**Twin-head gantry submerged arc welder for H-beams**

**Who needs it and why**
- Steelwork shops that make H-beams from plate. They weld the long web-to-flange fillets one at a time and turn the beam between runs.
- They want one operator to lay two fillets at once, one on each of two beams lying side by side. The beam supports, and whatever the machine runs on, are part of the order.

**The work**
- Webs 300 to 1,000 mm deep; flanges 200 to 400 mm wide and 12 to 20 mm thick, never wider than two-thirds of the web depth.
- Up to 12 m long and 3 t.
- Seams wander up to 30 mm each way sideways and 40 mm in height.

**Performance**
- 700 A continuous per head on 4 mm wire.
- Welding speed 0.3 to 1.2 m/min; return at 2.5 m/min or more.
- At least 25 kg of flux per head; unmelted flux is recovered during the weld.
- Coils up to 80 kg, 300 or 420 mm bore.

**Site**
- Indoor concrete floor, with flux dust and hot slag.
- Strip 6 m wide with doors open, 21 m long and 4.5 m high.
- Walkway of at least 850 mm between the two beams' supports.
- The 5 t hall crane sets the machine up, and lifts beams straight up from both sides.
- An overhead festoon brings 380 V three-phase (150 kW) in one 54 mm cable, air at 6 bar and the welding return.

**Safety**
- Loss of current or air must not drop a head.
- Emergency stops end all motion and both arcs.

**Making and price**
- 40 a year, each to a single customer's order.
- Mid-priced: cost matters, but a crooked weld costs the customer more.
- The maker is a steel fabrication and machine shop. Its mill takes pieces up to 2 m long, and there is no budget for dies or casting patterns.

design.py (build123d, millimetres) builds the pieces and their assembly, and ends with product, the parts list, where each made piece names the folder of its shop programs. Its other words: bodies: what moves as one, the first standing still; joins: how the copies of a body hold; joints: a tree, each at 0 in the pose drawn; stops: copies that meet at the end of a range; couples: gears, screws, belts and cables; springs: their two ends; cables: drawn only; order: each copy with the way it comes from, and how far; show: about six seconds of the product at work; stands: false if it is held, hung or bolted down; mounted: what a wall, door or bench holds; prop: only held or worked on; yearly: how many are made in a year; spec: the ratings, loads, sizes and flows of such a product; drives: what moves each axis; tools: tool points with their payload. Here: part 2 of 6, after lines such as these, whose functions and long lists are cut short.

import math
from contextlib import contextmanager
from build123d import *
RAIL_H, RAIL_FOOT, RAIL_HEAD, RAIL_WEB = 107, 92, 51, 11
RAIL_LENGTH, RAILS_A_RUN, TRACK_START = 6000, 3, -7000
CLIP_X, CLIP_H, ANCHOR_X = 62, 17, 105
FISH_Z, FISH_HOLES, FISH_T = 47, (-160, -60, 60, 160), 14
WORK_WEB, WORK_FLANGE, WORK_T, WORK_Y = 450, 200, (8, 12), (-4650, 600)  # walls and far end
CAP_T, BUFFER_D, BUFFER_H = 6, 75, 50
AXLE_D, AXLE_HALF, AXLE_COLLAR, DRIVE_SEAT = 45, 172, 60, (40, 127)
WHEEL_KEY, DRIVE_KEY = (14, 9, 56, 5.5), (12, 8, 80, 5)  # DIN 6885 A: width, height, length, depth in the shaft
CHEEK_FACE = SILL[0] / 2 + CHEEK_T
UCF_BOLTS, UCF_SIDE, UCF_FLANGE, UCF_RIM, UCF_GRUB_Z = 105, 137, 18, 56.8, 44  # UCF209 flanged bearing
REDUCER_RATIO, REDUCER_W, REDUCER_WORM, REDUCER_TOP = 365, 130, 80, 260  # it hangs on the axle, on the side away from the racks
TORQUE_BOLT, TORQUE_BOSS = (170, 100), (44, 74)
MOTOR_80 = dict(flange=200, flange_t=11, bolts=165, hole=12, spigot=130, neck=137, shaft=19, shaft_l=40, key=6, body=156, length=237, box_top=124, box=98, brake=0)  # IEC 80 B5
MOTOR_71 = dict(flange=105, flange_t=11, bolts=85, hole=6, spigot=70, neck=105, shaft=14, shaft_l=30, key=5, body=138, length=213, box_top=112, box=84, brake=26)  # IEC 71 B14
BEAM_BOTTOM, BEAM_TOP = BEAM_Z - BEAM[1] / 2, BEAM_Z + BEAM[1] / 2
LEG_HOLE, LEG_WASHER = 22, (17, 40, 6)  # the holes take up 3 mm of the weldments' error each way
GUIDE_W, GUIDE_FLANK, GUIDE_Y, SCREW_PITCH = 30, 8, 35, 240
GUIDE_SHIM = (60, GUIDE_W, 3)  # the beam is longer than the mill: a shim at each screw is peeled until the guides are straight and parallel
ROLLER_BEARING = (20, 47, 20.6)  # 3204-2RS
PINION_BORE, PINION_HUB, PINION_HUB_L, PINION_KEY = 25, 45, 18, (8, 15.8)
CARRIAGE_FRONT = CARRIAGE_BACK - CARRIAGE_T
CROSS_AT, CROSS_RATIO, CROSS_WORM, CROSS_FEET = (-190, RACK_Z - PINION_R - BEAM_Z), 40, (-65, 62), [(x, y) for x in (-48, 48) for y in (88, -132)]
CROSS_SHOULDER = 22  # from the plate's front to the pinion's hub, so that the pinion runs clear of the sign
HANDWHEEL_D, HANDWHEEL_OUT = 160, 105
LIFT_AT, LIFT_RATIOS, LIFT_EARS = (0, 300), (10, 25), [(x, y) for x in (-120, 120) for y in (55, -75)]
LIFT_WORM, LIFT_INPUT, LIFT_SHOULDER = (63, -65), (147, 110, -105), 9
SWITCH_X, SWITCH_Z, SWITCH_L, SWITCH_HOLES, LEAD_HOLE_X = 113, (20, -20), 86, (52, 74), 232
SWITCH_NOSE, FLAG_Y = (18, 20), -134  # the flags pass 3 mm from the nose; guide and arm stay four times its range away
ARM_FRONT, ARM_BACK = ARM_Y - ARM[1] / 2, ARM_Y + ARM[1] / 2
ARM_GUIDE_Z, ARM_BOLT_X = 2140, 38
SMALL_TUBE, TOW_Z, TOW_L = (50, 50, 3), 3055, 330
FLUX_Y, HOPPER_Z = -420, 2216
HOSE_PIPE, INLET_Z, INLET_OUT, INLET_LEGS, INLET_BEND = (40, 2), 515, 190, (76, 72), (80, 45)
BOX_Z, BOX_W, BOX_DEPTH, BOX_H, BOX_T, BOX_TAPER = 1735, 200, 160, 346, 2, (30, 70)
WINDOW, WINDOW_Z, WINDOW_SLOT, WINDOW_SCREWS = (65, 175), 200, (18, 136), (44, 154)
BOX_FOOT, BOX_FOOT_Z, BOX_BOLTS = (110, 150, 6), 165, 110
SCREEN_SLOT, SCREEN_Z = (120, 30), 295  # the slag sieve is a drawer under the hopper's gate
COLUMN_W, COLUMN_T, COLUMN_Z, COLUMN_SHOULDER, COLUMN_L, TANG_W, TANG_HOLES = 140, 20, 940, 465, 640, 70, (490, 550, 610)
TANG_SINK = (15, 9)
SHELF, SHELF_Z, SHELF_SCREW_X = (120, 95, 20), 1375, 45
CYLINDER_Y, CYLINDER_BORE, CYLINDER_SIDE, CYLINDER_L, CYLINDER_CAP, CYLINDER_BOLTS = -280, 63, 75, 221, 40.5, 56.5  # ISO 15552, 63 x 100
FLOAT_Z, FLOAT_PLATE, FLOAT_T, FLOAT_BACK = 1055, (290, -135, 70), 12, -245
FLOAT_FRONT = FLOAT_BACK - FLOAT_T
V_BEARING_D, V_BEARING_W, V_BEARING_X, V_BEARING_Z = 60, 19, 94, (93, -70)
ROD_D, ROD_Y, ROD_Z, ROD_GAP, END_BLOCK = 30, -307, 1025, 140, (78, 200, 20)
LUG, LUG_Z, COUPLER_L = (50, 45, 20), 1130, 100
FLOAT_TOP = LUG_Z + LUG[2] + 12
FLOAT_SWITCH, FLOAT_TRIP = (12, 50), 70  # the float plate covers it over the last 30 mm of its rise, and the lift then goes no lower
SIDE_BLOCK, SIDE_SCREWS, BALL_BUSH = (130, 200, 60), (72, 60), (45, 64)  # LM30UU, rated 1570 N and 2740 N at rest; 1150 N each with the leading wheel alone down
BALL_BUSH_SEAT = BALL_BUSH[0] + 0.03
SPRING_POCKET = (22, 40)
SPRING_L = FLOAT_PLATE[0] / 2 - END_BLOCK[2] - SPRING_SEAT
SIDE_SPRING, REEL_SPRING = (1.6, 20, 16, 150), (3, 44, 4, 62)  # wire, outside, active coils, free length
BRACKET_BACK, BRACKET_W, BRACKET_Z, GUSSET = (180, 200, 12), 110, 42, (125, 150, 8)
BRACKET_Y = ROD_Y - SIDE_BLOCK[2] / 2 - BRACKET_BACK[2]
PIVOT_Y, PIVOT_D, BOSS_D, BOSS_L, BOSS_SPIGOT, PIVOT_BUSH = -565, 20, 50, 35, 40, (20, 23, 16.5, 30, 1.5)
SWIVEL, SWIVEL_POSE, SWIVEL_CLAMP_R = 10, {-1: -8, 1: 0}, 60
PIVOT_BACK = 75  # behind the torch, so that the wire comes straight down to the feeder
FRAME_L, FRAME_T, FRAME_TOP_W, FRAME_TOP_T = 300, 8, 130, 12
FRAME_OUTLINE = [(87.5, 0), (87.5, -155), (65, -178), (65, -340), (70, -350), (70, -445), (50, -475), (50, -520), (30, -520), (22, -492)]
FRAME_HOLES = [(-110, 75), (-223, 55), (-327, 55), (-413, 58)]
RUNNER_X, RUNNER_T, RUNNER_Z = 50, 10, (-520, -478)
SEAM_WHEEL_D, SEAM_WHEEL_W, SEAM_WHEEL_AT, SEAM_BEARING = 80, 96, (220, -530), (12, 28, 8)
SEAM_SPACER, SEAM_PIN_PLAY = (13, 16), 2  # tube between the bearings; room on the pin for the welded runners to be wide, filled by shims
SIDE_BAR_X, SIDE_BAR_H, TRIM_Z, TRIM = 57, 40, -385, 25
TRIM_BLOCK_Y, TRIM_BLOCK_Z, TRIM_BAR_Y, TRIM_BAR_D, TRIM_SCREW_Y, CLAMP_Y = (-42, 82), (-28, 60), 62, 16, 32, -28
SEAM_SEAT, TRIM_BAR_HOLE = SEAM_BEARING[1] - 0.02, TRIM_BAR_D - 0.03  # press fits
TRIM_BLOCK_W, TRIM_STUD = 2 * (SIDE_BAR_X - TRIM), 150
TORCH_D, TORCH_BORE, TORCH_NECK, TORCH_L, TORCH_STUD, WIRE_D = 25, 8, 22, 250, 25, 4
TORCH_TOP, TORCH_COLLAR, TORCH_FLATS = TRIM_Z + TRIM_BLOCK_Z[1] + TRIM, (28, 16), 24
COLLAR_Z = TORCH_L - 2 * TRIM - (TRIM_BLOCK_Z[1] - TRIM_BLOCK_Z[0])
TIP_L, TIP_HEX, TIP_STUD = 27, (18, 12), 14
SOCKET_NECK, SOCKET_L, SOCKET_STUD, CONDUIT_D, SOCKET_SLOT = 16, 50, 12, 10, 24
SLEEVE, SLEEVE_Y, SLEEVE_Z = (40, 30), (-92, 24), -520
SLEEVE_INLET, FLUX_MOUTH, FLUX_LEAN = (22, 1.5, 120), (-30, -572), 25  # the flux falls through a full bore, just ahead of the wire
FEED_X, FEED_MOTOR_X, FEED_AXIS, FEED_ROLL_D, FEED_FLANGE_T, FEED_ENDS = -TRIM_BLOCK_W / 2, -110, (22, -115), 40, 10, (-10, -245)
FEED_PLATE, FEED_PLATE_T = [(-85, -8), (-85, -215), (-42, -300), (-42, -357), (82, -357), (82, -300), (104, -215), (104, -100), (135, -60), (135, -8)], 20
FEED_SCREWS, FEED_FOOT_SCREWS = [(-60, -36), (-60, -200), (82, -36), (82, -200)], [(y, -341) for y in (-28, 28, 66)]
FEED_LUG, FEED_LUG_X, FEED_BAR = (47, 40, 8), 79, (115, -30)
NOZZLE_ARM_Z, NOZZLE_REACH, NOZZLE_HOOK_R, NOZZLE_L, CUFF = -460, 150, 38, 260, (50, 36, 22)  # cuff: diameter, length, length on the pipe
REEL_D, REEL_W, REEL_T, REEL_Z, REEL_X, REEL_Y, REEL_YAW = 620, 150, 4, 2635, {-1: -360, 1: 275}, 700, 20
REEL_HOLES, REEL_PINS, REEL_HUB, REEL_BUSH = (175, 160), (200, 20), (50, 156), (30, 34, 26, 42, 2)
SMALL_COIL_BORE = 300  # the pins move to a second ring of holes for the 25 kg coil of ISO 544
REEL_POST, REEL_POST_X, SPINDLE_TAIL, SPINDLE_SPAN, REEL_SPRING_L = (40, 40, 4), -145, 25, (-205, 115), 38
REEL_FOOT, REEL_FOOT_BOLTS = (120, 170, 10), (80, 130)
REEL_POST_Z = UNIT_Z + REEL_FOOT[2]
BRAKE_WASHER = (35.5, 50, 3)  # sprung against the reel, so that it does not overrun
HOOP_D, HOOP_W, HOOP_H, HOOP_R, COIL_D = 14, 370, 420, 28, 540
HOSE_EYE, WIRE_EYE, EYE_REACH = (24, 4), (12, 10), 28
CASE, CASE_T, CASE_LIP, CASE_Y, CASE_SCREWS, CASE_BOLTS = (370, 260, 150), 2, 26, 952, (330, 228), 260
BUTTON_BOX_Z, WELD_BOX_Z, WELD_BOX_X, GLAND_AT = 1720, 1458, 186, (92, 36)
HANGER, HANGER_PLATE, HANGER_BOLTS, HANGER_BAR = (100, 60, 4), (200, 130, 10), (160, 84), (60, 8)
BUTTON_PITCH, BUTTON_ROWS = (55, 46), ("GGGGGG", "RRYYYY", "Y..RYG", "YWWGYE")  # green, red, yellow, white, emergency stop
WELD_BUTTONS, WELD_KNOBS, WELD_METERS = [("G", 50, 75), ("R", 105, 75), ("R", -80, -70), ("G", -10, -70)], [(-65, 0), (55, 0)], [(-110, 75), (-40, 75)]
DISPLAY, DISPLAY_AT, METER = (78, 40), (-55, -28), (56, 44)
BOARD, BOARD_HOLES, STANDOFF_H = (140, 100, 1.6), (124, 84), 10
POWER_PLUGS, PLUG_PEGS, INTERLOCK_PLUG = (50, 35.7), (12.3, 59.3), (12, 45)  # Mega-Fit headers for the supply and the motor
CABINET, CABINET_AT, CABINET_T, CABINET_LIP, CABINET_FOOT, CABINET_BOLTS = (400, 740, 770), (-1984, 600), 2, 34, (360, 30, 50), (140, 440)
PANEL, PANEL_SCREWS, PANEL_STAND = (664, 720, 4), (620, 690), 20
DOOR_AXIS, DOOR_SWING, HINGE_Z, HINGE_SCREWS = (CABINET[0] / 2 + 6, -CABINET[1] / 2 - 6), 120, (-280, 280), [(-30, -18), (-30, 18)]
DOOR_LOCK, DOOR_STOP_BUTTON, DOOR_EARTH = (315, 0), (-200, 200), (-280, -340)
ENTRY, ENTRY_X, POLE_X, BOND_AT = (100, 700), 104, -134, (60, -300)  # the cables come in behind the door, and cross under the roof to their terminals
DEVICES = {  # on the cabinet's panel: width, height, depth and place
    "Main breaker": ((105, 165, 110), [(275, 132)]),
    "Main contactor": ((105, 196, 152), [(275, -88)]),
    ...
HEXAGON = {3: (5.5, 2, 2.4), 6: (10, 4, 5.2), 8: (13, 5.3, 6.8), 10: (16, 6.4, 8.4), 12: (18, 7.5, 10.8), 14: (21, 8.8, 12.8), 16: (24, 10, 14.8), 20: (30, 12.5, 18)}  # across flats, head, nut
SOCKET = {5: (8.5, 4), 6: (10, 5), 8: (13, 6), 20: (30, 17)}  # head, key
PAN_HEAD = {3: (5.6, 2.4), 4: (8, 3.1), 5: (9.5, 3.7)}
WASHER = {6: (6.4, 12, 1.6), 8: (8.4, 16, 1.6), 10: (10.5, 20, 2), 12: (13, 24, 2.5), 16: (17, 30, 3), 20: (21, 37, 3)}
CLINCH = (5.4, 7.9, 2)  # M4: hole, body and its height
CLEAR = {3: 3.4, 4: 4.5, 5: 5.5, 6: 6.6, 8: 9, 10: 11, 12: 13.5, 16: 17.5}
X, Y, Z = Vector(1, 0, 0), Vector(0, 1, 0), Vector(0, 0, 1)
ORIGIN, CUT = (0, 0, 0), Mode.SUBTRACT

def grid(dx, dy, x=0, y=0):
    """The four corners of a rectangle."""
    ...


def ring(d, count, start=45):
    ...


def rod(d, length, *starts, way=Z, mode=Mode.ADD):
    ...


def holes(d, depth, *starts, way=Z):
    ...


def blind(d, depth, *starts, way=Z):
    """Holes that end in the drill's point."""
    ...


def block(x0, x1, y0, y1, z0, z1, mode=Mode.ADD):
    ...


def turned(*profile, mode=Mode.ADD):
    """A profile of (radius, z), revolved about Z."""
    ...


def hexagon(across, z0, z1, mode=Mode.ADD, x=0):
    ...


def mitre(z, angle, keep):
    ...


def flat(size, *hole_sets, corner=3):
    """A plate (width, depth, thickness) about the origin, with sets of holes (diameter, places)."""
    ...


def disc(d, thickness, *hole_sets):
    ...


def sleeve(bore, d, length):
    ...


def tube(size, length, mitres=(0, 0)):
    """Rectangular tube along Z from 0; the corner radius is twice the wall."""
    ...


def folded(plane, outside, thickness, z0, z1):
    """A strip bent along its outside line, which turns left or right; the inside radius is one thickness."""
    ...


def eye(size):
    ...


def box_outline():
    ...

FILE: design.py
def make_flux_box_side():
    with BuildPart() as side:
        with BuildSketch() as shape:
            Polygon(*box_outline(), align=None)
            fillet(shape.vertices().sort_by(Axis.Y)[:4], 2 * BOX_T)
            with Locations((0, SCREEN_Z + SCREEN_SLOT[1] / 2)):
                Rectangle(*SCREEN_SLOT, mode=CUT)
        extrude(amount=BOX_T)
    return side.part


def make_flux_box_lid():
    return flat((BOX_W, BOX_DEPTH, BOX_T), (68, [(0, 0)]), corner=0)


def make_flux_box_stay():
    return tube(SMALL_TUBE, ARM_FRONT - FLUX_Y - BOX_DEPTH / 2 - BOX_FOOT[2])


def make_flux_box_foot():
    return flat(BOX_FOOT, (CLEAR[8], grid(2 * ARM_BOLT_X, BOX_BOLTS)), (10, [(0, 0)]))


def make_window_pane():
    return flat((*WINDOW, 3), (CLEAR[4], grid(*WINDOW_SCREWS)))


def make_window_frame():
    with BuildPart() as frame:
        add(flat((*WINDOW, 2), (CLEAR[4], grid(*WINDOW_SCREWS))))
        with BuildSketch():
            SlotOverall(WINDOW_SLOT[1], WINDOW_SLOT[0], rotation=90)
        extrude(amount=2, mode=CUT)
    return frame.part


def make_suction_nozzle():
    with BuildPart() as nozzle:
        add(sleeve(HOSE_PIPE[0] - 2 * HOSE_PIPE[1], HOSE_PIPE[0], NOZZLE_L + HOSE_PIPE[0]))
        mitre(NOZZLE_L, 45, Keep.BOTTOM)
    return nozzle.part


def make_nozzle_grid():
    """It keeps out the lumps of slag that would block the hopper's gate"""
    r = HOSE_PIPE[0] / 2 - HOSE_PIPE[1] - 0.05
    with BuildPart() as cross:
        with BuildSketch():
            Circle(r)
            Circle(r - 3, mode=CUT)
            Rectangle(2 * r - 3, 3)
            Rectangle(3, 2 * r - 3)
        extrude(amount=3)
    return cross.part


# Floats


def column_outline():
    w, tang = COLUMN_W / 2, TANG_W / 2
    return [(-w, 0), (w, 0), (w, COLUMN_SHOULDER), (tang, COLUMN_SHOULDER), (tang, COLUMN_L), (-tang, COLUMN_L), (-tang, COLUMN_SHOULDER), (-w, COLUMN_SHOULDER)]


def make_float_column():
    with BuildPart() as column:
        with BuildSketch():
            Polygon(*column_outline(), align=None)
        extrude(amount=COLUMN_T)
        chamfer([e for e in column.edges().filter_by(Axis.Y) if abs(e.center().X) > TANG_W - 1], GUIDE_FLANK)  # the V tracks
        with Locations(*[(0, y, COLUMN_T) for y in TANG_HOLES]):
            CounterBoreHole(CLEAR[8] / 2, TANG_SINK[0] / 2, TANG_SINK[1])
        holes(CLEAR[8], COLUMN_T, *[(k * SHELF_SCREW_X, SHELF_Z + SHELF[2] / 2 - COLUMN_Z) for k in (-1, 1)])
        holes(FLOAT_SWITCH[0] + 0.5, COLUMN_T, (0, FLOAT_TOP + FLOAT_TRIP - COLUMN_Z))
    return column.part


def make_cylinder_shelf():
    back = ARM_FRONT - COLUMN_T - CYLINDER_Y
    with BuildPart() as shelf:
        block(-SHELF[0] / 2, SHELF[0] / 2, back - SHELF[1], back, 0, SHELF[2])
        holes(45.5, SHELF[2])  # the cylinder's collar
        holes(CLEAR[8], SHELF[2], *grid(CYLINDER_BOLTS, CYLINDER_BOLTS))
        blind(8, 22, *[(k * SHELF_SCREW_X, back, SHELF[2] / 2) for k in (-1, 1)], way=-Y)
    return shelf.part


def v_bearing_places():
    return [(k * V_BEARING_X, z) for k in (-1, 1) for z in V_BEARING_Z]


def make_float_plate():
    w, low, high = FLOAT_PLATE
    with BuildPart() as plate:
        with BuildSketch() as shape:
            with Locations((0, (low + high + 8) / 2)):
                RectangleRounded(w + 16, high + 8 - low, 5)
            with Locations((-V_BEARING_X, high), (V_BEARING_X, high)):
                RectangleRounded(64, 2 * (V_BEARING_Z[0] + 32 - high), 20)
            with Locations((0, high)):
                RectangleRounded(LUG[0] + 24, 2 * (FLOAT_TOP - FLOAT_Z - high), 5)
            fillet([v for v in shape.vertices() if abs(v.Y - high - 8) < 0.1 and abs(v.X) < w / 2 - 5], 4)
        extrude(amount=FLOAT_T)
        holes(12.5, FLOAT_T, *v_bearing_places())
    return plate.part


def make_rod_block():
    depth, height, thick = END_BLOCK
    rods = [(FLOAT_FRONT - ROD_Y, k * ROD_GAP / 2) for k in (-1, 1)]
    with BuildPart() as end:
        block(0, depth, -height / 2, height / 2, 0, thick)
        holes(ROD_D, thick, *rods)
        holes(12, thick, (rods[0][0], 0))  # stop screw, which also guides the spring
        holes(6, depth - rods[0][0], *[(x, y, thick / 2) for x, y in rods], way=X)
    return end.part


def make_float_lug():
    return flat(LUG, (12, [(0, CYLINDER_Y - FLOAT_FRONT + LUG[1] / 2)]), corner=0)


def make_side_block():
    w, h, depth = SIDE_BLOCK
    with BuildPart() as slide:
        Box(w, h, depth)
        holes(BALL_BUSH_SEAT, w, (-w / 2, -ROD_GAP / 2), (-w / 2, ROD_GAP / 2), way=X)
        for k in (-1, 1):
            holes(*SPRING_POCKET, (k * w / 2, 0), way=-k * X)
        blind(8, 24, *[(x, y, depth / 2) for x, y in grid(*SIDE_SCREWS)], way=-Z)
    return slide.part


def make_side_spring():
    return sleeve(SIDE_SPRING[1] - 2 * SIDE_SPRING[0], SIDE_SPRING[1], SPRING_L)


def make_bracket_back():
    return flat(BRACKET_BACK, (CLEAR[8], grid(*SIDE_SCREWS)), corner=6)


def make_bracket_arm():
    slot = SWIVEL - math.degrees(0.5 / SWIVEL_CLAMP_R)
    with BuildPart() as plate:
        with BuildSketch():
            Circle(BRACKET_W / 2)
            Rectangle(BRACKET_W, BRACKET_Y - PIVOT_Y, align=(Align.CENTER, Align.MIN))
            Circle(BOSS_SPIGOT / 2 + 0.2, mode=CUT)
            SlotArc(Edge.make_circle(SWIVEL_CLAMP_R, start_angle=90 - slot, end_angle=90 + slot), CLEAR[8], mode=CUT)
        extrude(amount=BRACKET_BACK[2])
    return plate.part


def make_bracket_gusset():
    with BuildPart() as gusset:
        with BuildSketch():
            Polygon((0, 0), (0, -GUSSET[1]), (15, -GUSSET[1]), (GUSSET[0], -20), (GUSSET[0], 0), align=None)
        extrude(amount=GUSSET[2])
    return gusset.part


def make_pivot_boss():
    step = BOSS_L - BRACKET_BACK[2]
    with BuildPart() as boss:
        turned((0, 0), (BOSS_D / 2 - 1, 0), (BOSS_D / 2, 1), (BOSS_D / 2, step), (BOSS_SPIGOT / 2, step), (BOSS_SPIGOT / 2, BOSS_L - 1), (BOSS_SPIGOT / 2 - 1, BOSS_L), (0, BOSS_L))
        holes(PIVOT_BUSH[1], BOSS_L)
    return boss.part


# Guide frame and torch


def make_pivot_pin():
    """The frame hangs on its nut."""
    r, top = PIVOT_D / 2 - 0.03, BRACKET_Z + BRACKET_BACK[2] + PIVOT_BUSH[4]
    head = top - BOSS_L - 2 * PIVOT_BUSH[4] - 0.2
    with BuildPart() as pin:
        turned((0, 0), (9, 0), (10, 1), (10, FRAME_TOP_T), (19, FRAME_TOP_T), (19, head), (r, head), (r, top - 0.5), (r - 0.5, top), (6.6, top), (6.6, top + 4), (8, top + 4), (8, top + 26.6), (6.6, top + 28), (0, top + 28))
    return pin.part


def make_clamp_post():
    return sleeve(8, 25, BRACKET_Z - FRAME_TOP_T)


def make_frame_top():
    with BuildPart() as plate:
        add(flat((FRAME_TOP_W, FRAME_L, FRAME_TOP_T), (PIVOT_D + 0.4, [(0, PIVOT_BACK)]), corner=0))
        with BuildSketch():
            SlotCenterToCenter(2 * TRIM, SOCKET_SLOT)  # the conduit moves with the trim
        extrude(amount=FRAME_TOP_T, mode=CUT)
    return plate.part


def make_frame_end():
    with BuildPart() as plate:
        with BuildSketch() as shape:
            Polygon(*FRAME_OUTLINE[::-1], *[(-x, z) for x, z in FRAME_OUTLINE], align=None)
            fillet(shape.vertices(), 4)
        extrude(amount=FRAME_T)
        for z, d in FRAME_HOLES:
            holes(d, FRAME_T, (0, z))
    return plate.part


def make_frame_runner():
    (y, z), (low, high), end = SEAM_WHEEL_AT, RUNNER_Z, FRAME_L / 2 + 10
    with BuildPart() as runner:
        with BuildSketch():
            Polygon((0, low), (end, low), (y - 5, z - 15), (y + 8, z + 13), (end, high), (0, high), align=None)
            with Locations((y, z)):
                Circle(16)
                Circle(SEAM_BEARING[0] / 2, mode=CUT)
            mirror(about=Plane.YZ)
        extrude(amount=RUNNER_T)
    return runner.part


def make_frame_side_bar():
    return flat((FRAME_L - 2 * FRAME_T, SIDE_BAR_H, FRAME_T), (TRIM_BAR_HOLE, [(TRIM_BAR_Y, 0)]), (10.2, [(TRIM_SCREW_Y, 0)]), (20, [(CLAMP_Y, 0)]), corner=0)


def make_feeder_lug():
    return flat(FEED_LUG, (TRIM_BAR_HOLE, [(FEED_BAR[0] - FRAME_L / 2 + FRAME_T + FEED_LUG[0] / 2, 0)]), corner=0)


def make_nozzle_arm():
    """The suction nozzle goes sideways into its hook, behind the torch, and is clamped there"""
    mouth = HOSE_PIPE[0] + 1
    with BuildPart() as plate:
        with BuildSketch():
            Rectangle(40, NOZZLE_REACH, align=(Align.CENTER, Align.MAX))
            Circle(NOZZLE_HOOK_R)
            SlotCenterPoint((NOZZLE_HOOK_R, 0), ORIGIN, mouth, mode=CUT)
        extrude(amount=12)
        holes(6, NOZZLE_HOOK_R, (0, 0, 6), way=Y)
    return plate.part


def make_feeder_insulator():
    """It carries the feeder on the trim block, so that straightener, rolls and torch stay in line at every trim."""
    with BuildPart() as plate:
        with BuildSketch() as shape:
            Polygon(*FEED_PLATE, align=None)
            fillet(shape.vertices(), 6)
            with Locations(FEED_AXIS):
                RectangleRounded(100, 92, 8, mode=CUT)
            with Locations(FEED_BAR):
                SlotCenterToCenter(6, TRIM_BAR_D + 0.3, rotation=90, mode=CUT)
        extrude(amount=FEED_PLATE_T)
        holes(CLEAR[6], FEED_PLATE_T, *FEED_SCREWS)
        holes(CLEAR[8], FEED_PLATE_T, *FEED_FOOT_SCREWS)
    return plate.part


def make_seam_wheel():
    """A spool: its two chamfers ride on web and flange, and its waist clears the weld."""
    r, half, seat = SEAM_WHEEL_D / 2, SEAM_WHEEL_W / 2, SEAM_SEAT / 2
    side = [(22, 18), (r, 36), (r, half - 6), (r - 6, half), (seat + 0.5, half), (seat, half - 0.5), (seat, half - SEAM_BEARING[2]), (11, half - SEAM_BEARING[2])]
    with BuildPart() as wheel:
        turned(*side, *[(x, -z) for x, z in side[::-1]])
    return wheel.part


def make_seam_pin():
    r, half = SEAM_BEARING[0] / 2 - 0.01, RUNNER_X + RUNNER_T
    clip = half + SEAM_PIN_PLAY
    with BuildPart() as pin:
        turned((0, -half - 4), (8, -half - 4), (9, -half - 3), (9, -half), (r, -half), (r, clip), (5.75, clip), (5.75, clip + 1.1), (r, clip + 1.1), (r, clip + 3.5), (r - 0.5, clip + 4), (0, clip + 4))
    return pin.part


def make_seam_spacer():
    return sleeve(*SEAM_SPACER, SEAM_WHEEL_W - 2 * SEAM_BEARING[2])


def make_trim_block():
    """Laminate, and higher than the side bars, so that the live torch and its lug stay clear of the frame."""
    half, (low, high) = TRIM_BLOCK_W / 2, TRIM_BLOCK_Z
    with BuildPart() as clamp:
        block(-half, half, *TRIM_BLOCK_Y, low, high)
        holes(TORCH_D, high - low, (0, 0, low))
        block(-1, 1, TRIM_BLOCK_Y[0], 0, low, high, CUT)  # the slit
        for d, depth, y in ((TRIM_BAR_D + 0.1, 2 * half, TRIM_BAR_Y), (10, 2 * half, TRIM_SCREW_Y), (8, 2 * half, CLAMP_Y), (CLEAR[8], half, CLAMP_Y), (14, 12, CLAMP_Y)):
            holes(d, depth, (-half, y, 0), way=X)
        blind(8, 24, *[(-half, y, z - TRIM_Z) for y, z in FEED_FOOT_SCREWS], way=X)
    return clamp.part


def make_torch():
    r, neck, collar, under, end = TORCH_D / 2 - 0.02, TORCH_NECK / 2 - 0.02, TORCH_COLLAR[0] / 2, COLLAR_Z - TORCH_COLLAR[1], TORCH_L + TORCH_STUD
    with BuildPart() as torch:
        turned((0, 0), (neck - 0.5, 0), (neck, 0.5), (neck, under), (collar, under), (collar, COLLAR_Z), (r, COLLAR_Z), (r, TORCH_L - 0.5), (r - 0.5, TORCH_L), (8, TORCH_L), (8, end - 1.4), (6.6, end), (0, end))
        for k in (-1, 1):
            block(k * TORCH_FLATS / 2, k * collar, -collar, collar, under, COLLAR_Z - 2, CUT)  # a spanner holds it while the tip is changed
        holes(TORCH_BORE, end)
        with Locations((0, 0, end)):
            CounterSinkHole(TORCH_BORE / 2, TORCH_BORE / 2 + 1.5, 5, 60)  # leads the wire in
        blind(12, 20, ORIGIN)
    return torch.part


def tip_outline():
    """From the nose to the end of the thread, round the hexagon's corners."""
    corner = TIP_HEX[0] / math.sqrt(3)
    return [(4.5, -TIP_L), (TIP_HEX[0] / 2 - 0.5, -TIP_HEX[1]), (corner + 0.3, -TIP_HEX[1]), (corner + 0.3, 0), (4.7, 0), (4.7, 3.15), (6, 3.15), (6, TIP_STUD - 1.2), (4.8, TIP_STUD)]


def make_contact_tip():
    with BuildPart() as tip:
        hexagon(TIP_HEX[0], -TIP_L, TIP_STUD)
        turned((0, -TIP_L), *tip_outline(), (0, TIP_STUD), mode=Mode.INTERSECT)
        with Locations((0, 0, TIP_STUD)):
            CounterSinkHole(WIRE_D / 2 + 0.1, TORCH_BORE / 2 + 0.25, TIP_L + TIP_STUD, 60)  # the cone takes the wire from the torch's whole bore
    return tip.part


def flux_way():
    return Z.rotate(Axis.X, FLUX_LEAN)


def flux_seat():
    """Where the flux tube's axis passes the middle of its holder."""
    z = SLEEVE[1] / 2
    return Vector(0, FLUX_MOUTH[0] - (SLEEVE_Z + z - FLUX_MOUTH[1]) * math.tan(math.radians(FLUX_LEAN)), z)


def make_flux_sleeve():
    """Laminate: it holds the flux tube on the torch, and keeps it dead."""
    w, high = SLEEVE
    with BuildPart() as holder:
        block(-w / 2, w / 2, *SLEEVE_Y, 0, high)
        holes(TORCH_NECK, high)
        holes(SLEEVE_INLET[0] + 0.5, 2 * high, flux_seat() - flux_way() * high, way=flux_way())
        holes(6, SLEEVE_Y[1], (0, 0, high / 2), way=Y)
        holes(6, w / 2, flux_seat(), way=X)
    return holder.part


def make_sleeve_inlet():
    d, wall, length = SLEEVE_INLET
    with BuildPart() as pipe:
        rod(d, length + d, (0, 0, -d))
        holes(d - 2 * wall, length + d, (0, 0, -d))
        mitre(0, FLUX_LEAN, Keep.TOP)
    return pipe.part


# Wire reels


def make_reel_foot():
    return flat(REEL_FOOT, (CLEAR[10], grid(*REEL_FOOT_BOLTS)))


def make_reel_post():
    with BuildPart() as post:
        add(tube(REEL_POST, REEL_Z - REEL_POST_Z + 30))
        holes(SPINDLE_TAIL, REEL_POST[0], (-REEL_POST[0] / 2, 0, REEL_Z - REEL_POST_Z), way=X)
    return post.part


def make_reel_spindle():
    (tail, tip), r, stub = SPINDLE_SPAN, REEL_BUSH[0] / 2 - 0.04, SPINDLE_TAIL / 2 - 0.05
    post, hub = REEL_POST_X + REEL_POST[0] / 2, REEL_HUB[1] / 2 + REEL_BUSH[4]
    seat, guide = -hub - BRAKE_WASHER[2] - REEL_SPRING_L, BRAKE_WASHER[0] / 2 - 0.25
    with BuildPart() as spindle:
        turned((0, tail), (stub - 1, tail), (stub, tail + 1), (stub, post), (24, post), (24, seat), (guide, seat), (guide, -hub - 0.3), (r, -hub - 0.3), (r, hub - 1), (r - 1, hub), (8.2, hub), (8.2, hub + 4), (10, hub + 4), (10, tip - 1.7), (8.3, tip), (0, tip))
        holes(HOOP_D, SPINDLE_TAIL, (-SPINDLE_TAIL / 2, 0, -HOOP_W / 2), way=X)
        holes(CLEAR[6], -HOOP_W / 2 - tail, (0, 0, tail))  # a bolt passes through the hoop, so that it can't turn
        blind(6, 40, (0, 0, tail))
    return spindle.part


def make_reel_flange():
    return disc(REEL_D, REEL_T, (REEL_HUB[0] + 0.4, [(0, 0)]), (REEL_HOLES[1], ring(2 * REEL_HOLES[0], 4, 0)), (CLEAR[8], ring(2 * REEL_PINS[0], 4) + ring(SMALL_COIL_BORE - REEL_PINS[1], 4)))


def make_reel_hub():
    (d, length), bore = REEL_HUB, REEL_BUSH[1] / 2
    side = [(d / 2, length / 2 - 1), (d / 2 - 1, length / 2), (bore + 0.5, length / 2), (bore, length / 2 - 0.5), (bore, length / 2 - 30), (16, length / 2 - 30)]
    with BuildPart() as hub:
        turned(*side, *[(r, -z) for r, z in side[::-1]])
    return hub.part


def make_reel_pin():
    length = REEL_W - 2 * REEL_T
    with BuildPart() as pin:
        rod(REEL_PINS[1], length)
        blind(8, 20, ORIGIN)
        blind(8, 20, (0, 0, length), way=-Z)
    return pin.part


def make_reel_spring():
    return sleeve(REEL_SPRING[1] - 2 * REEL_SPRING[0], REEL_SPRING[1], REEL_SPRING_L)


def make_brake_washer():
    return sleeve(*BRAKE_WASHER)


def make_wire_eye():
    """On the reel's hoop, for the conduit's socket."""
    return eye(WIRE_EYE)


def make_reel_hoop():
    with BuildPart() as hoop:
        with BuildLine(Plane.XZ):
            FilletPolyline((-HOOP_W / 2, -20), (-HOOP_W / 2, HOOP_H), (HOOP_W / 2, HOOP_H), (HOOP_W / 2, -20), radius=HOOP_R)
        with BuildSketch(Plane.XY.offset(-20)):
            with Locations((-HOOP_W / 2, 0)):
                Circle(HOOP_D / 2)
        sweep()
        holes(CLEAR[6], 2 * HOOP_D, (-HOOP_W / 2 - HOOP_D, 0, 0), way=X)
    return hoop.part


# Control boxes and cabinet


def hanger_length():
    return BEAM_BOTTOM - HANGER_PLATE[2] - WELD_BOX_Z + HANGER_BAR[0]


def make_hanger():
    return tube(HANGER, hanger_length())


def make_hanger_plate():
    return flat(HANGER_PLATE, (CLEAR[8], grid(*HANGER_BOLTS)))


def make_upper_hanger_bar():
    return flat((CASE_BOLTS + 50, *HANGER_BAR), (8, [(k * CASE_BOLTS / 2, 0) for k in (-1, 1)]))


def make_lower_hanger_bar():
    return flat((2 * WELD_BOX_X + CASE_BOLTS + 50, *HANGER_BAR), (8, [(s * WELD_BOX_X + k * CASE_BOLTS / 2, 0) for s, k in grid(2, 2)]))


def make_box_tray():
    """Back, top, bottom and two lips; the open front lies on y = 0."""
    half, high, depth = CASE[0] / 2 - CASE_T, CASE[1] / 2, CASE[2]
    with BuildPart() as tray:
        add(folded(Plane.YZ, [(0, CASE_LIP - high), (0, -high), (depth, -high), (depth, high), (0, high), (0, high - CASE_LIP)], CASE_T, -half, half))
        holes(CLINCH[0], CASE_T, *[(x, 0, z) for x, z in grid(*CASE_SCREWS)], way=Y)
        holes(CLEAR[8], CASE_T, *[(k * CASE_BOLTS / 2, depth, 0) for k in (-1, 1)], way=-Y)
        holes(CLEAR[3], CASE_T, *[(x, depth, z) for x, z in grid(*BOARD_HOLES)], way=-Y)
    return tray.part


def make_box_end():
    return flat((CASE[2], CASE[1], CASE_T), corner=2 * CASE_T)


def make_gland_end():
    return flat((CASE[2], CASE[1], CASE_T), (22.5, [(GLAND_AT[0] - CASE[2] / 2, k * GLAND_AT[1]) for k in (-1, 0, 1)]), corner=2 * CASE_T)


def buttons():
    return [(kind, (i - 2.5) * BUTTON_PITCH[0], (1.4 - j) * BUTTON_PITCH[1]) for j, line in enumerate(BUTTON_ROWS) for i, kind in enumerate(line) if kind != "."]


def panel(button_places, window, window_places, *more_holes):
    with BuildPart() as sheet:
        add(flat((*CASE[:2], CASE_T), (CLEAR[4], grid(*CASE_SCREWS)), (22.5, [p[1:] for p in button_places]), *more_holes))  # IEC 60947-5-1 holes
        for x, y in window_places:
            block(x - window[0] / 2, x + window[0] / 2, y - window[1] / 2, y + window[1] / 2, 0, CASE_T, CUT)
    return sheet.part


def make_button_panel():
    return panel(buttons(), DISPLAY, [DISPLAY_AT])


def make_welder_panel():
    return panel(WELD_BUTTONS, METER, WELD_METERS, (22.5, WELD_KNOBS))


def make_feed_board():
    return flat(BOARD, (3.2, grid(*BOARD_HOLES)), (3, grid(*PLUG_PEGS, POWER_PLUGS[0])), corner=0)


def make_cabinet_foot():
    """It lifts the cabinet over the bolts of the legs."""
    with BuildPart() as foot:
        add(flat(CABINET_FOOT, corner=0))
        blind(10, 24, *[(k * CABINET_BOLTS[0] / 2, 0, CABINET_FOOT[2]) for k in (-1, 1)], way=-Z)
    return foot.part


def hinge_screws():
    return [(DOOR_AXIS[0] + x, height + z) for height in HINGE_Z for x, z in HINGE_SCREWS]


def entry_screws():
    return [(k * (ENTRY[0] / 2 - 7), j * (ENTRY[1] / 2 - 7)) for k in (-1, 1) for j in (-1, 0, 1)]


def make_cabinet_wrap():
    """Back, sides and two lips; the door lies toward +X."""
    x, y, high = CABINET[0] / 2, CABINET[1] / 2, CABINET[2] / 2 - CABINET_T
    with BuildPart() as wrap:
        add(folded(Plane.XY, [(x, y - CABINET_LIP), (x, y), (-x, y), (-x, -y), (x, -y), (x, CABINET_LIP - y)], CABINET_T, -high, high))
        holes(CLINCH[0], CABINET_T, *[(u, -y, z) for u, z in hinge_screws()], way=Y)
        holes(CLEAR[6], CABINET_T, *[(-x, v, z) for v, z in grid(*PANEL_SCREWS)], way=X)
        holes(CLEAR[10], CABINET_T, (BOND_AT[0], -y, BOND_AT[1]), way=Y)
        holes(CLEAR[6], CABINET_T, (2 * BOND_AT[0], -y, DOOR_EARTH[1]), way=Y)
    return wrap.part


def make_cabinet_floor():
    return flat((*CABINET[:2], CABINET_T), (CLEAR[10], grid(*CABINET_BOLTS)), corner=2 * CABINET_T)


def make_cabinet_roof():
    with BuildPart() as roof:
        add(flat((*CABINET[:2], CABINET_T), (CLINCH[0], [(ENTRY_X + x, y) for x, y in entry_screws()]), corner=2 * CABINET_T))
        with BuildSketch():
            with Locations((ENTRY_X, 0)):
                RectangleRounded(ENTRY[0] - 32, ENTRY[1] - 32, 5)
        extrude(amount=CABINET_T, mode=CUT)
    return roof.part


def make_cabinet_door():
    with BuildPart() as door:
        add(flat((*CABINET[1:], CABINET_T), (CLEAR[6], [DOOR_EARTH]), (22.5, [DOOR_LOCK, DOOR_STOP_BUTTON, *DEVICES["Main breaker"][1]])))
        with BuildSketch():
            with Locations((0, -300), (0, 300)):
                with GridLocations(130, 16, 3, 3):
                    SlotOverall(100, 6)  # vents
        extrude(amount=CABINET_T, mode=CUT)
    return door.part


def device_screws(name):
    """Two screws, in the corners of the mounting flange."""
    w, h, _ = DEVICES[name][0]
    return [(k * (w / 2 - 7), k * (h / 2 - 6)) for k in (-1, 1)]


def make_cabinet_panel():
    screws = [(x + u, y + v) for name, (_, places) in DEVICES.items() for x, y in places for u, v in device_screws(name)]
    return flat(PANEL, (CLEAR[6], grid(*PANEL_SCREWS)), (4, screws))


# Bought: fasteners and bearings


def make_bolt(d, length):
    across, head, _ = HEXAGON[d]
    with BuildPart() as bolt:
        hexagon(across, 0, head)
        turned((0, -length), (d / 2 - 0.6, -length), (d / 2, 0.6 - length), (d / 2, 0), (0, 0))
    return bolt.part


def make_cap_screw(d, length):
    head, key = SOCKET[d]
    with BuildPart() as screw:
        turned((0, -length), (d / 2 - 0.6, -length), (d / 2, 0.6 - length), (d / 2, 0), (head / 2, 0), (head / 2, 0.9 * d), (head / 2 - 0.1 * d, d), (0, d))
        hexagon(key, 0.45 * d, d, CUT)
    return screw.part


def make_pan_screw(d, length):
    head, high = PAN_HEAD[d]
    with BuildPart() as screw:
        turned((0, -length), (d / 2 - 0.4, -length), (d / 2, 0.4 - length), (d / 2, 0), (head / 2, 0), (head / 2, 0.45 * high), (0.3 * head, high), (0, high))
        block(-d / 2, d / 2, -0.4, 0.4, high / 2, high, CUT)
        block(-0.4, 0.4, -d / 2, d / 2, high / 2, high, CUT)
    return screw.part


def make_set_screw(d, length):
    with BuildPart() as screw:
        turned((0, -length), (d / 2 - 0.6, -length), (d / 2, 0.6 - length), (d / 2, 0), (0, 0))
        hexagon(d / 2, -0.45 * d, 0, CUT)
    return screw.part


def make_nut(d, collar=False):
    across, _, high = HEXAGON[d]
    with BuildPart() as nut:
        hexagon(across, 0, high)
        if collar:
            rod(0.9 * across, high * 4 / 3)
        holes(d, 2 * high)
    return nut.part


def make_lock_nut(d):
    return make_nut(d, collar=True)


def make_clinch_nut(d):
    with BuildPart() as nut:
        turned((d / 2, -0.9), (CLINCH[0] / 2, -0.9), (CLINCH[0] / 2, 0), (CLINCH[1] / 2, 0), (CLINCH[1] / 2, CLINCH[2]), (d / 2, CLINCH[2]))
    return nut.part


def make_washer(d):
    return sleeve(*WASHER[d])


def make_large_washer():
    return sleeve(13.5, 44, 4)


def make_leg_washer():
    return sleeve(*LEG_WASHER)


def make_shim():
    """Made up at fitting, to the width that the runners have after welding."""
    return sleeve(SEAM_BEARING[0] + 0.1, 17, RUNNER_X - SEAM_WHEEL_W / 2 - 0.05)


def make_guide_shim():
    return flat(GUIDE_SHIM, (CLEAR[6], [(0, 0)]), corner=0)


def make_dowel():
    with BuildPart() as pin:
        turned((0, 0), (5, 0), (6, 1.2), (6, 28.8), (5, 30), (0, 30))
    return pin.part


def key(size):
    with BuildPart() as bar:
        with BuildSketch():
            SlotOverall(size[2], size[0])
        extrude(amount=size[1])
    return bar.part


def make_wheel_key():
    return key(WHEEL_KEY)


def make_drive_key():
    return key(DRIVE_KEY)


def circlip(inner, outer, thickness, gap):
    with BuildPart() as clip:
        add(sleeve(inner, outer, thickness))
        block(-gap / 2, gap / 2, -outer, 0, 0, thickness, CUT)
    return clip.part


def make_bore_circlip():
    return circlip(41.5, 49.5, 1.75, 7)


def make_stud_circlip():
    return circlip(19, 24.5, 1.2, 3.6)


def make_pin_circlip():
    return circlip(11.5, 15.5, 1, 2.5)


def bearing_ring(size, outer):
    bore, d, width = size
    race = bore + 0.32 * (d - bore)
    return sleeve(race + 0.1, d, width) if outer else sleeve(bore, race, width)


def make_roller_bearing_inner():
    return bearing_ring(ROLLER_BEARING, False)


def make_roller_bearing_outer():
    with BuildPart() as race:
        add(bearing_ring(ROLLER_BEARING, True))
        holes(41, 0.5, ORIGIN, (0, 0, ROLLER_BEARING[2] - 0.5))  # the seals lie deep
    return race.part


def make_seam_bearing_inner():
    return bearing_ring(SEAM_BEARING, False)


def make_seam_bearing_outer():
    return bearing_ring(SEAM_BEARING, True)


def make_axle_bearing_housing():
    with BuildPart() as housing:
        add(flat((UCF_SIDE, UCF_SIDE, UCF_FLANGE), (16, grid(UCF_BOLTS, UCF_BOLTS)), corner=16))
        turned((0, UCF_FLANGE), (52.5, UCF_FLANGE), (49, 38), (0, 38))
        rod(7, 60, (0, 0, 29), way=Y)  # grease nipple
        holes(UCF_RIM + 0.1, 38)
        holes(85, 5, (0, 0, 33))
        holes(85, 11)
    return housing.part


def make_axle_bearing_insert():
    with BuildPart() as race:
        rod(UCF_RIM, 49.2, (0, 0, 3))
        holes(AXLE_D, 60)
        holes(8, UCF_RIM, (0, 0, UCF_GRUB_Z), way=X)
    return race.part


def make_v_bearing_inner():
    """z = 0 is the middle of the groove. Its bush is an eccentric that takes up the play, and is drawn concentric"""
    stand = ARM_FRONT - COLUMN_T / 2 - FLOAT_BACK
    with BuildPart() as race:
        rod(26, V_BEARING_W, (0, 0, -V_BEARING_W / 2))
        hexagon(22, V_BEARING_W / 2, stand)
        holes(12.1, 2 * stand, (0, 0, -stand))
    return race.part


def make_v_bearing_outer():
    r, half = V_BEARING_D / 2, V_BEARING_W / 2 - 0.5
    side = [(r - GUIDE_FLANK + 1, 1), (r, GUIDE_FLANK), (r, half), (13.05, half)]
    with BuildPart() as race:
        turned(*side, *[(x, -z) for x, z in side[::-1]])
    return race.part


def make_ball_bush():
    return sleeve(ROD_D + 0.02, *BALL_BUSH)


def make_side_rod():
    return disc(ROD_D, FLOAT_PLATE[0])


def make_trim_bar():
    return disc(TRIM_BAR_D, 2 * (SIDE_BAR_X + FRAME_T))


def make_feeder_bar():
    return disc(TRIM_BAR_D, 2 * (FEED_LUG_X + FEED_LUG[2]))


def flanged_bush(size):
    bore, d, length, flange, t = size
    with BuildPart() as bush:
        turned((bore / 2, t), (bore / 2, t - length), (d / 2 - 0.5, t - length), (d / 2, t + 1 - length), (d / 2, 0), (flange / 2, 0), (flange / 2, t))
    return bush.part


def make_pivot_bush():
    return flanged_bush(PIVOT_BUSH)


def make_reel_bush():
    return flanged_bush(REEL_BUSH)


# Bought: track and work


def make_rail():
    side = [(RAIL_FOOT / 2, 0), (RAIL_FOOT / 2, 8), (RAIL_WEB / 2, 18), (RAIL_WEB / 2, 76), (RAIL_HEAD / 2, 81), (RAIL_HEAD / 2, RAIL_H)]
    with BuildPart() as rail:
        with BuildSketch(Plane.XZ) as section:
            Polygon(*side, *[(-x, z) for x, z in side[::-1]], align=None)
            fillet(section.vertices().group_by(Axis.Y)[-1], 8)
        extrude(amount=-RAIL_LENGTH)
        holes(18, RAIL_WEB, *[(-RAIL_WEB / 2, y % RAIL_LENGTH, FISH_Z) for y in FISH_HOLES], way=X)
    return rail.part


def make_fishplate():
    return flat((440, 56, FISH_T), (18, [(y, 0) for y in FISH_HOLES]), corner=0)

def make_rail_clip():
    toe = RAIL_FOOT / 2 - CLIP_X
    with BuildPart() as clip:
        with BuildSketch(Plane.XZ):
            Polygon((toe + 0.5, 0), (22, 0), (22, CLIP_H), (toe - 14, CLIP_H), (toe - 14, 8 + 14 * 20 / (RAIL_FOOT - RAIL_WEB)), (toe, 8), (toe + 0.5, 8), align=None)
        extrude(amount=30, both=True)
        holes(CLEAR[12], CLIP_H)
    return clip.part


def make_buffer():
    with BuildPart() as buffer:
        turned((0, -12), (6, -12), (6, 0), (BUFFER_D / 2, 0), (BUFFER_D / 2, BUFFER_H - 8), (BUFFER_D / 2 - 8, BUFFER_H), (0, BUFFER_H))
    return buffer.part


def make_h_beam():
    web, flange = WORK_T
    with BuildPart() as beam:
        block(0, WORK_WEB, 0, WORK_FLANGE, 0, WORK_Y[1] - WORK_Y[0])
        for y in (0, (WORK_FLANGE + web) / 2):
            block(flange, WORK_WEB - flange, y, y + (WORK_FLANGE - web) / 2, 0, WORK_Y[1] - WORK_Y[0], CUT)
    return beam.part


# Bought: drives


def motor_housing(m):
    """Flange face on z = 0, shaft toward +Z, terminal box toward +Y."""
    d, front, back = m["body"], -0.19 * m["body"] - m["flange_t"], 0.4 * m["body"] - m["length"]
    with BuildPart() as housing:
        with BuildSketch(Plane.XY.offset(front)):
            Circle(0.44 * d)
            with PolarLocations(0.455 * d, 24):
                Rectangle(0.09 * d, 0.02 * d)
        extrude(amount=back - front)
        rod(m["neck"], -front, way=-Z)
        rod(m["flange"], m["flange_t"], way=-Z)
        rod(m["spigot"], 2.5)
        holes(m["hole"], m["flange_t"], *ring(m["bolts"], 4), way=-Z)
        if m["bolts"] > d:
            holes(24, front - back, *[(x, y, front) for x, y in ring(m["bolts"], 4)], way=-Z)  # lanes for the bolts
        block(-m["box"] / 2, m["box"] / 2, 0.4 * d, m["box_top"] - 8, front - 8, front - 8 - m["box"])
        block(-m["box"] / 2 - 2, m["box"] / 2 + 2, m["box_top"] - 8, m["box_top"], front - 6, front - 10 - m["box"])
        holes(0.8 * d, front - back - 10, (0, 0, front - 3), way=-Z)
        holes(m["shaft"] + 0.1, m["length"], (0, 0, 5), way=-Z)
    return housing.part


def motor_core(m):
    """Where the laminations begin and how long they are."""
    start = -0.19 * m["body"] - m["flange_t"] - 20
    return start, start + m["length"] - 0.4 * m["body"] - 30


def motor_stator(m):
    start, length = motor_core(m)
    with BuildPart() as stator:
        rod(0.8 * m["body"], length, (0, 0, start), way=-Z)
        rod(0.7 * m["body"], length + 32, (0, 0, start + 16), way=-Z)  # end windings
        holes(0.45 * m["body"], m["length"], way=-Z)
    return stator.part


def motor_rotor(m):
    start, length = motor_core(m)
    with BuildPart() as rotor:
        rod(m["shaft"], m["shaft_l"] + m["length"] - 8, (0, 0, m["shaft_l"]), way=-Z)
        block(0, m["shaft"] / 2 + 0.4 * m["key"], -m["key"] / 2, m["key"] / 2, 6, m["shaft_l"] - 4)
        rod(m["shaft"] + 8, length + 39.8, (0, 0, start + 16.9), way=-Z)  # between the bearings
        rod(0.45 * m["body"] - 0.6, length, (0, 0, start), way=-Z)
        with Locations((0, 0, 16 - m["length"])):
            with PolarLocations(0.2 * m["body"], 6):
                Box(0.38 * m["body"], 3, 16)  # fan
    return rotor.part


def motor_cowl(m):
    r, end = m["body"] / 2, -m["length"]
    with BuildPart() as cowl:
        turned((0, end), (r - 7, end), (r, end + 7), (r, end + 0.8 * r), (r - 3, end + 0.8 * r), (r - 3, end + 8), (r - 8, end + 3), (0, end + 3))
        holes(0.22 * r, 3, *[(x, y, end) for d, count in ((1.3 * r, 12), (0.7 * r, 6)) for x, y in ring(d, count)])
    return cowl.part


def make_travel_motor_housing():
    return motor_housing(MOTOR_80)


def make_travel_motor_stator():
    return motor_stator(MOTOR_80)


def make_travel_motor_rotor():
    return motor_rotor(MOTOR_80)


def make_travel_motor_cowl():
    return motor_cowl(MOTOR_80)


def make_lift_motor_housing():
    return motor_housing(MOTOR_71)


def make_lift_motor_stator():
    return motor_stator(MOTOR_71)


def make_lift_motor_rotor():
    return motor_rotor(MOTOR_71)


def make_lift_motor_cowl():
    return motor_cowl(MOTOR_71)


def make_lift_motor_brake():
    with BuildPart() as brake:
        rod(87, MOTOR_71["brake"], (0, 0, 0.4 * MOTOR_71["body"] - MOTOR_71["length"]), way=-Z)
        holes(MOTOR_71["shaft"] + 0.2, MOTOR_71["length"], way=-Z)
    return brake.part


def quill(m, end):
    """The keyed bore that takes a motor's shaft."""
    holes(m["shaft"], m["shaft_l"] + 1, (0, 0, end), way=-Z)
    block(0, m["shaft"] / 2 + 0.4 * m["key"] + 0.3, -m["key"] / 2, m["key"] / 2, end - m["shaft_l"] - 1, end, CUT)


def make_travel_reducer_case():
    """The axle's shoulder lies on z = 0; the worm and the motor stand up along Y."""
    x, z, cheek_face = -REDUCER_WORM, REDUCER_W / 2, CHEEK_FACE - AXLE_HALF
    with BuildPart() as case:
        block(x - 55, 100, -100, 120, 10, REDUCER_W - 10)
        fillet(case.edges().filter_by(Axis.Z), 25)
        rod(90, REDUCER_W - 4, (0, 0, 2))
        rod(130, REDUCER_TOP - 132, (x, 120, z), way=Y)  # helical stages
        rod(MOTOR_80["flange"], 12, (x, REDUCER_TOP, z), way=-Y)
        rod(18, 15, (50, 120, z), way=Y)  # breather
        with BuildSketch(Plane.XY.offset(cheek_face + TORQUE_BOSS[1])):
            SlotCenterPoint((0.7 * TORQUE_BOLT[0], 0.7 * TORQUE_BOLT[1]), TORQUE_BOLT, TORQUE_BOSS[0] + 8)  # torque arm
        extrude(amount=-12)
        rod(*TORQUE_BOSS, (*TORQUE_BOLT, cheek_face))  # its rubber bush
        holes(CLEAR[16], TORQUE_BOSS[1], (*TORQUE_BOLT, cheek_face))
        holes(130, 30, (0, 0, z - 15))
        holes(60.1, REDUCER_W)
        holes(32.2, REDUCER_TOP + 80, (x, -80, z), way=Y)
        holes(MOTOR_80["spigot"], 3, (x, REDUCER_TOP, z), way=-Y)
        holes(10, 12, *reducer_flange_holes(), way=-Y)
    return case.part


def reducer_flange_holes():
    return [(u - REDUCER_WORM, REDUCER_TOP, v + REDUCER_W / 2) for u, v in ring(MOTOR_80["bolts"], 4)]


def make_travel_reducer_output():
    """Hollow shaft and worm wheel."""
    with BuildPart() as shaft:
        rod(60, REDUCER_W)
        rod(127.8, 29.8, (0, 0, REDUCER_W / 2 - 14.9))
        holes(DRIVE_SEAT[0], REDUCER_W)
        block(0, DRIVE_SEAT[0] / 2 + 3.3, -DRIVE_KEY[0] / 2, DRIVE_KEY[0] / 2, 0, REDUCER_W, CUT)
    return shaft.part


def make_travel_reducer_input():
    with BuildPart() as shaft:
        rod(32, REDUCER_TOP + 76.9, (0, 0, -3), way=-Z)
        quill(MOTOR_80, 0)
    return shaft.part


def worm_wheel(stub, far, middle):
    """Output shaft and bronze wheel; the pinion's shoulder lies on z = 0 and its seat toward +Z."""
    with BuildPart() as shaft:
        rod(PINION_BORE, stub)
        block(0, PINION_BORE / 2 + 3, -PINION_KEY[0] / 2, PINION_KEY[0] / 2, 2, stub - 4)
        rod(30, far, way=-Z)
        rod(100, 24, (0, 0, 12 - middle), way=-Z)
    return shaft.part


def make_cross_reducer_case():
    """Its foot lies on z = 0, and the worm runs along X under the wheel."""
    y, z = CROSS_WORM
    with BuildPart() as case:
        block(-65, 65, -150, 105, 0, 12)
        block(-58, 58, y - 38, 70, 12, 100)
        fillet(case.edges().filter_by(Axis.Z), 12)
        rod(122, 112)
        rod(56, 124)
        with Locations((0, 0, 112)):
            with PolarLocations(40, 6, 30):
                Box(36, 7, 14)  # ribs on the cover
        with BuildSketch(Plane.XY.offset(112)):
            with PolarLocations(50, 6):
                RegularPolygon(HEXAGON[6][0] / 2, 6, major_radius=False)  # the cover's bolts
        extrude(amount=HEXAGON[6][1])
        rod(64, 128, (-64, y, z), way=X)
        rod(16, 12, (0, 70, z), way=Y)  # breather
        holes(106, 25, (0, 0, z - 12.5))
        holes(30.1, 111)
        holes(34, 90, (-45, y, z), way=X)
        holes(16.1, 128, (-64, y, z), way=X)
        holes(CLEAR[10], 12, *CROSS_FEET)
    return case.part


def make_cross_worm_wheel():
    return worm_wheel(46, CROSS_SHOULDER + 110, CROSS_SHOULDER + CROSS_WORM[1])


def make_cross_worm():
    with BuildPart() as worm:
        rod(16, HANDWHEEL_OUT + 90, (0, 0, -60))
        rod(29, 89.8, (0, 0, -44.9))
        block(0, 10, -2.5, 2.5, HANDWHEEL_OUT + 3, HANDWHEEL_OUT + 27)
    return worm.part


def make_handwheel():
    with BuildPart() as wheel:
        with BuildSketch(Plane.XZ):
            with Locations((HANDWHEEL_D / 2 - 10, 24)):
                RectangleRounded(20, 18, 7)
        revolve(axis=Axis.Z)
        with BuildSketch(Plane.XY.offset(20)):
            with PolarLocations(HANDWHEEL_D / 4 - 5, 3):
                Rectangle(HANDWHEEL_D / 2 - 10, 15)
        extrude(amount=8)
        rod(36, 30)
        grip = HANDWHEEL_D / 2 - 28
        rod(12, 20, (grip, 0, 24))
        rod(20, 75, (grip, 0, 44))
        holes(16, 30)
        block(0, 10.3, -2.5, 2.5, 0, 30, CUT)
        holes(6, 18, (0, 0, 9), way=X)
    return wheel.part


def make_right_lift_case():
    """Double worm reducer; its flange lies on z = 0, and the motor stands out toward +X."""
    (x, z), (face, y_in, z_in) = LIFT_WORM, LIFT_INPUT
    with BuildPart() as case:
        block(-72, 95, -72, 72, -125, -12)
        block(18, 108, 72, 150, -140, -25)
        fillet(case.edges().filter_by(Axis.Z).filter_by(lambda e: abs(e.center().Y - 72) > 1), 10)
        rod(140, 12, way=-Z)
        with BuildSketch():
            for ear in LIFT_EARS:
                SlotCenterPoint((ear[0] / 2, ear[1] / 2), ear, 26)
        extrude(amount=-12)
        rod(60, face - 108, (108, y_in, z_in), way=X)
        rod(MOTOR_71["flange"], 8, (face, y_in, z_in), way=-X)
        rod(16, 10, (x, 150, z), way=Y)  # breather
        holes(106, 25, (0, 0, z - 12.5))
        holes(30.1, 116, way=-Z)
        holes(26.2, 200, (x, -60, z), way=Y)
        holes(58, 20, (x, y_in - 10, z), way=Y)
        holes(25.2, face - 28, (28, y_in, z_in), way=X)
        holes(MOTOR_71["spigot"], 3, (face, y_in, z_in), way=-X)
        holes(CLEAR[6], 8, *[(face, y_in + u, z_in + v) for u, v in ring(MOTOR_71["bolts"], 4)], way=-X)
        holes(8, 12, *LIFT_EARS, way=-Z)
    return case.part


def make_left_lift_case():
    with BuildPart() as case:
        add(make_right_lift_case())
        mirror(about=Plane.YZ, mode=Mode.REPLACE)
    return case.part


def make_lift_worm_wheel():
    return worm_wheel(46, 115 + LIFT_SHOULDER, LIFT_SHOULDER - LIFT_WORM[1])


def make_lift_middle_shaft():
    with BuildPart() as shaft:
        rod(25.8, 199.8, (0, 0, -59.9))
        rod(54, 16, (0, 0, LIFT_INPUT[1] - 8))
    return shaft.part


def make_lift_input_worm():
    with BuildPart() as worm:
        rod(25, LIFT_INPUT[0] - 31.1, (0, 0, -3), way=-Z)
        quill(MOTOR_71, 0)
    return worm.part


def make_limit_switch():
    """Its sensing face lies on x = 0."""
    with BuildPart() as switch:
        block(0, 40, -13, 13, 0, 72)
        block(40, SWITCH_L, -13, 13, 0, 30)
        fillet(switch.edges().filter_by(Axis.X).group_by(Axis.Z)[-1], 3)
        holes(CLEAR[5], 30, *[(x, 0) for x in SWITCH_HOLES])
    return switch.part


def make_lift_switch():
    """Its sensing face lies on x = 0."""
    d, length = SWITCH_NOSE
    with BuildPart() as switch:
        block(length, length + 24, -13, 13, 0, CARRIAGE_FRONT - FLAG_Y + 13)
        block(length + 24, SWITCH_L, -13, 13, 0, 30)
        fillet(switch.edges().filter_by(Axis.X).group_by(Axis.Z)[-1], 3)
        rod(d, length, (0, 0, CARRIAGE_FRONT - FLAG_Y), way=X)
        holes(CLEAR[5], 30, *[(x, 0) for x in SWITCH_HOLES])
    return switch.part


def make_float_switch():
    """Its sensing face lies on z = 0."""
    return disc(*FLOAT_SWITCH)


def make_switch_nut():
    with BuildPart() as nut:
        hexagon(17, 0, 4)
        holes(FLOAT_SWITCH[0], 4)
    return nut.part


def make_cylinder_body():
    """Front face on z = 0, rod toward +Z, ports toward +Y."""
    with BuildPart() as body:
        with BuildSketch(Plane.XY, Plane.XY.offset(CYLINDER_CAP - CYLINDER_L)):
            RectangleRounded(CYLINDER_SIDE, CYLINDER_SIDE, 7.5)
        extrude(amount=-CYLINDER_CAP)
        with BuildSketch(Plane.XY.offset(-CYLINDER_CAP)):
            RectangleRounded(CYLINDER_SIDE - 3, CYLINDER_SIDE - 3, 9)
            with PolarLocations(CYLINDER_SIDE / 2 - 1.5, 4):
                Rectangle(6, 5, mode=CUT)  # sensor slots
            Circle(CYLINDER_BORE / 2, mode=CUT)
        extrude(amount=2 * CYLINDER_CAP - CYLINDER_L)
        rod(45, 27)
        holes(20.2, 27 + CYLINDER_CAP, (0, 0, -CYLINDER_CAP))
        holes(8, 18, *grid(CYLINDER_BOLTS, CYLINDER_BOLTS), way=-Z)
        holes(16.66, 10, *[(0, CYLINDER_SIDE / 2, z) for z in cylinder_ports()], way=-Y)
    return body.part


def cylinder_ports():
    return -CYLINDER_CAP / 2, CYLINDER_CAP / 2 - CYLINDER_L
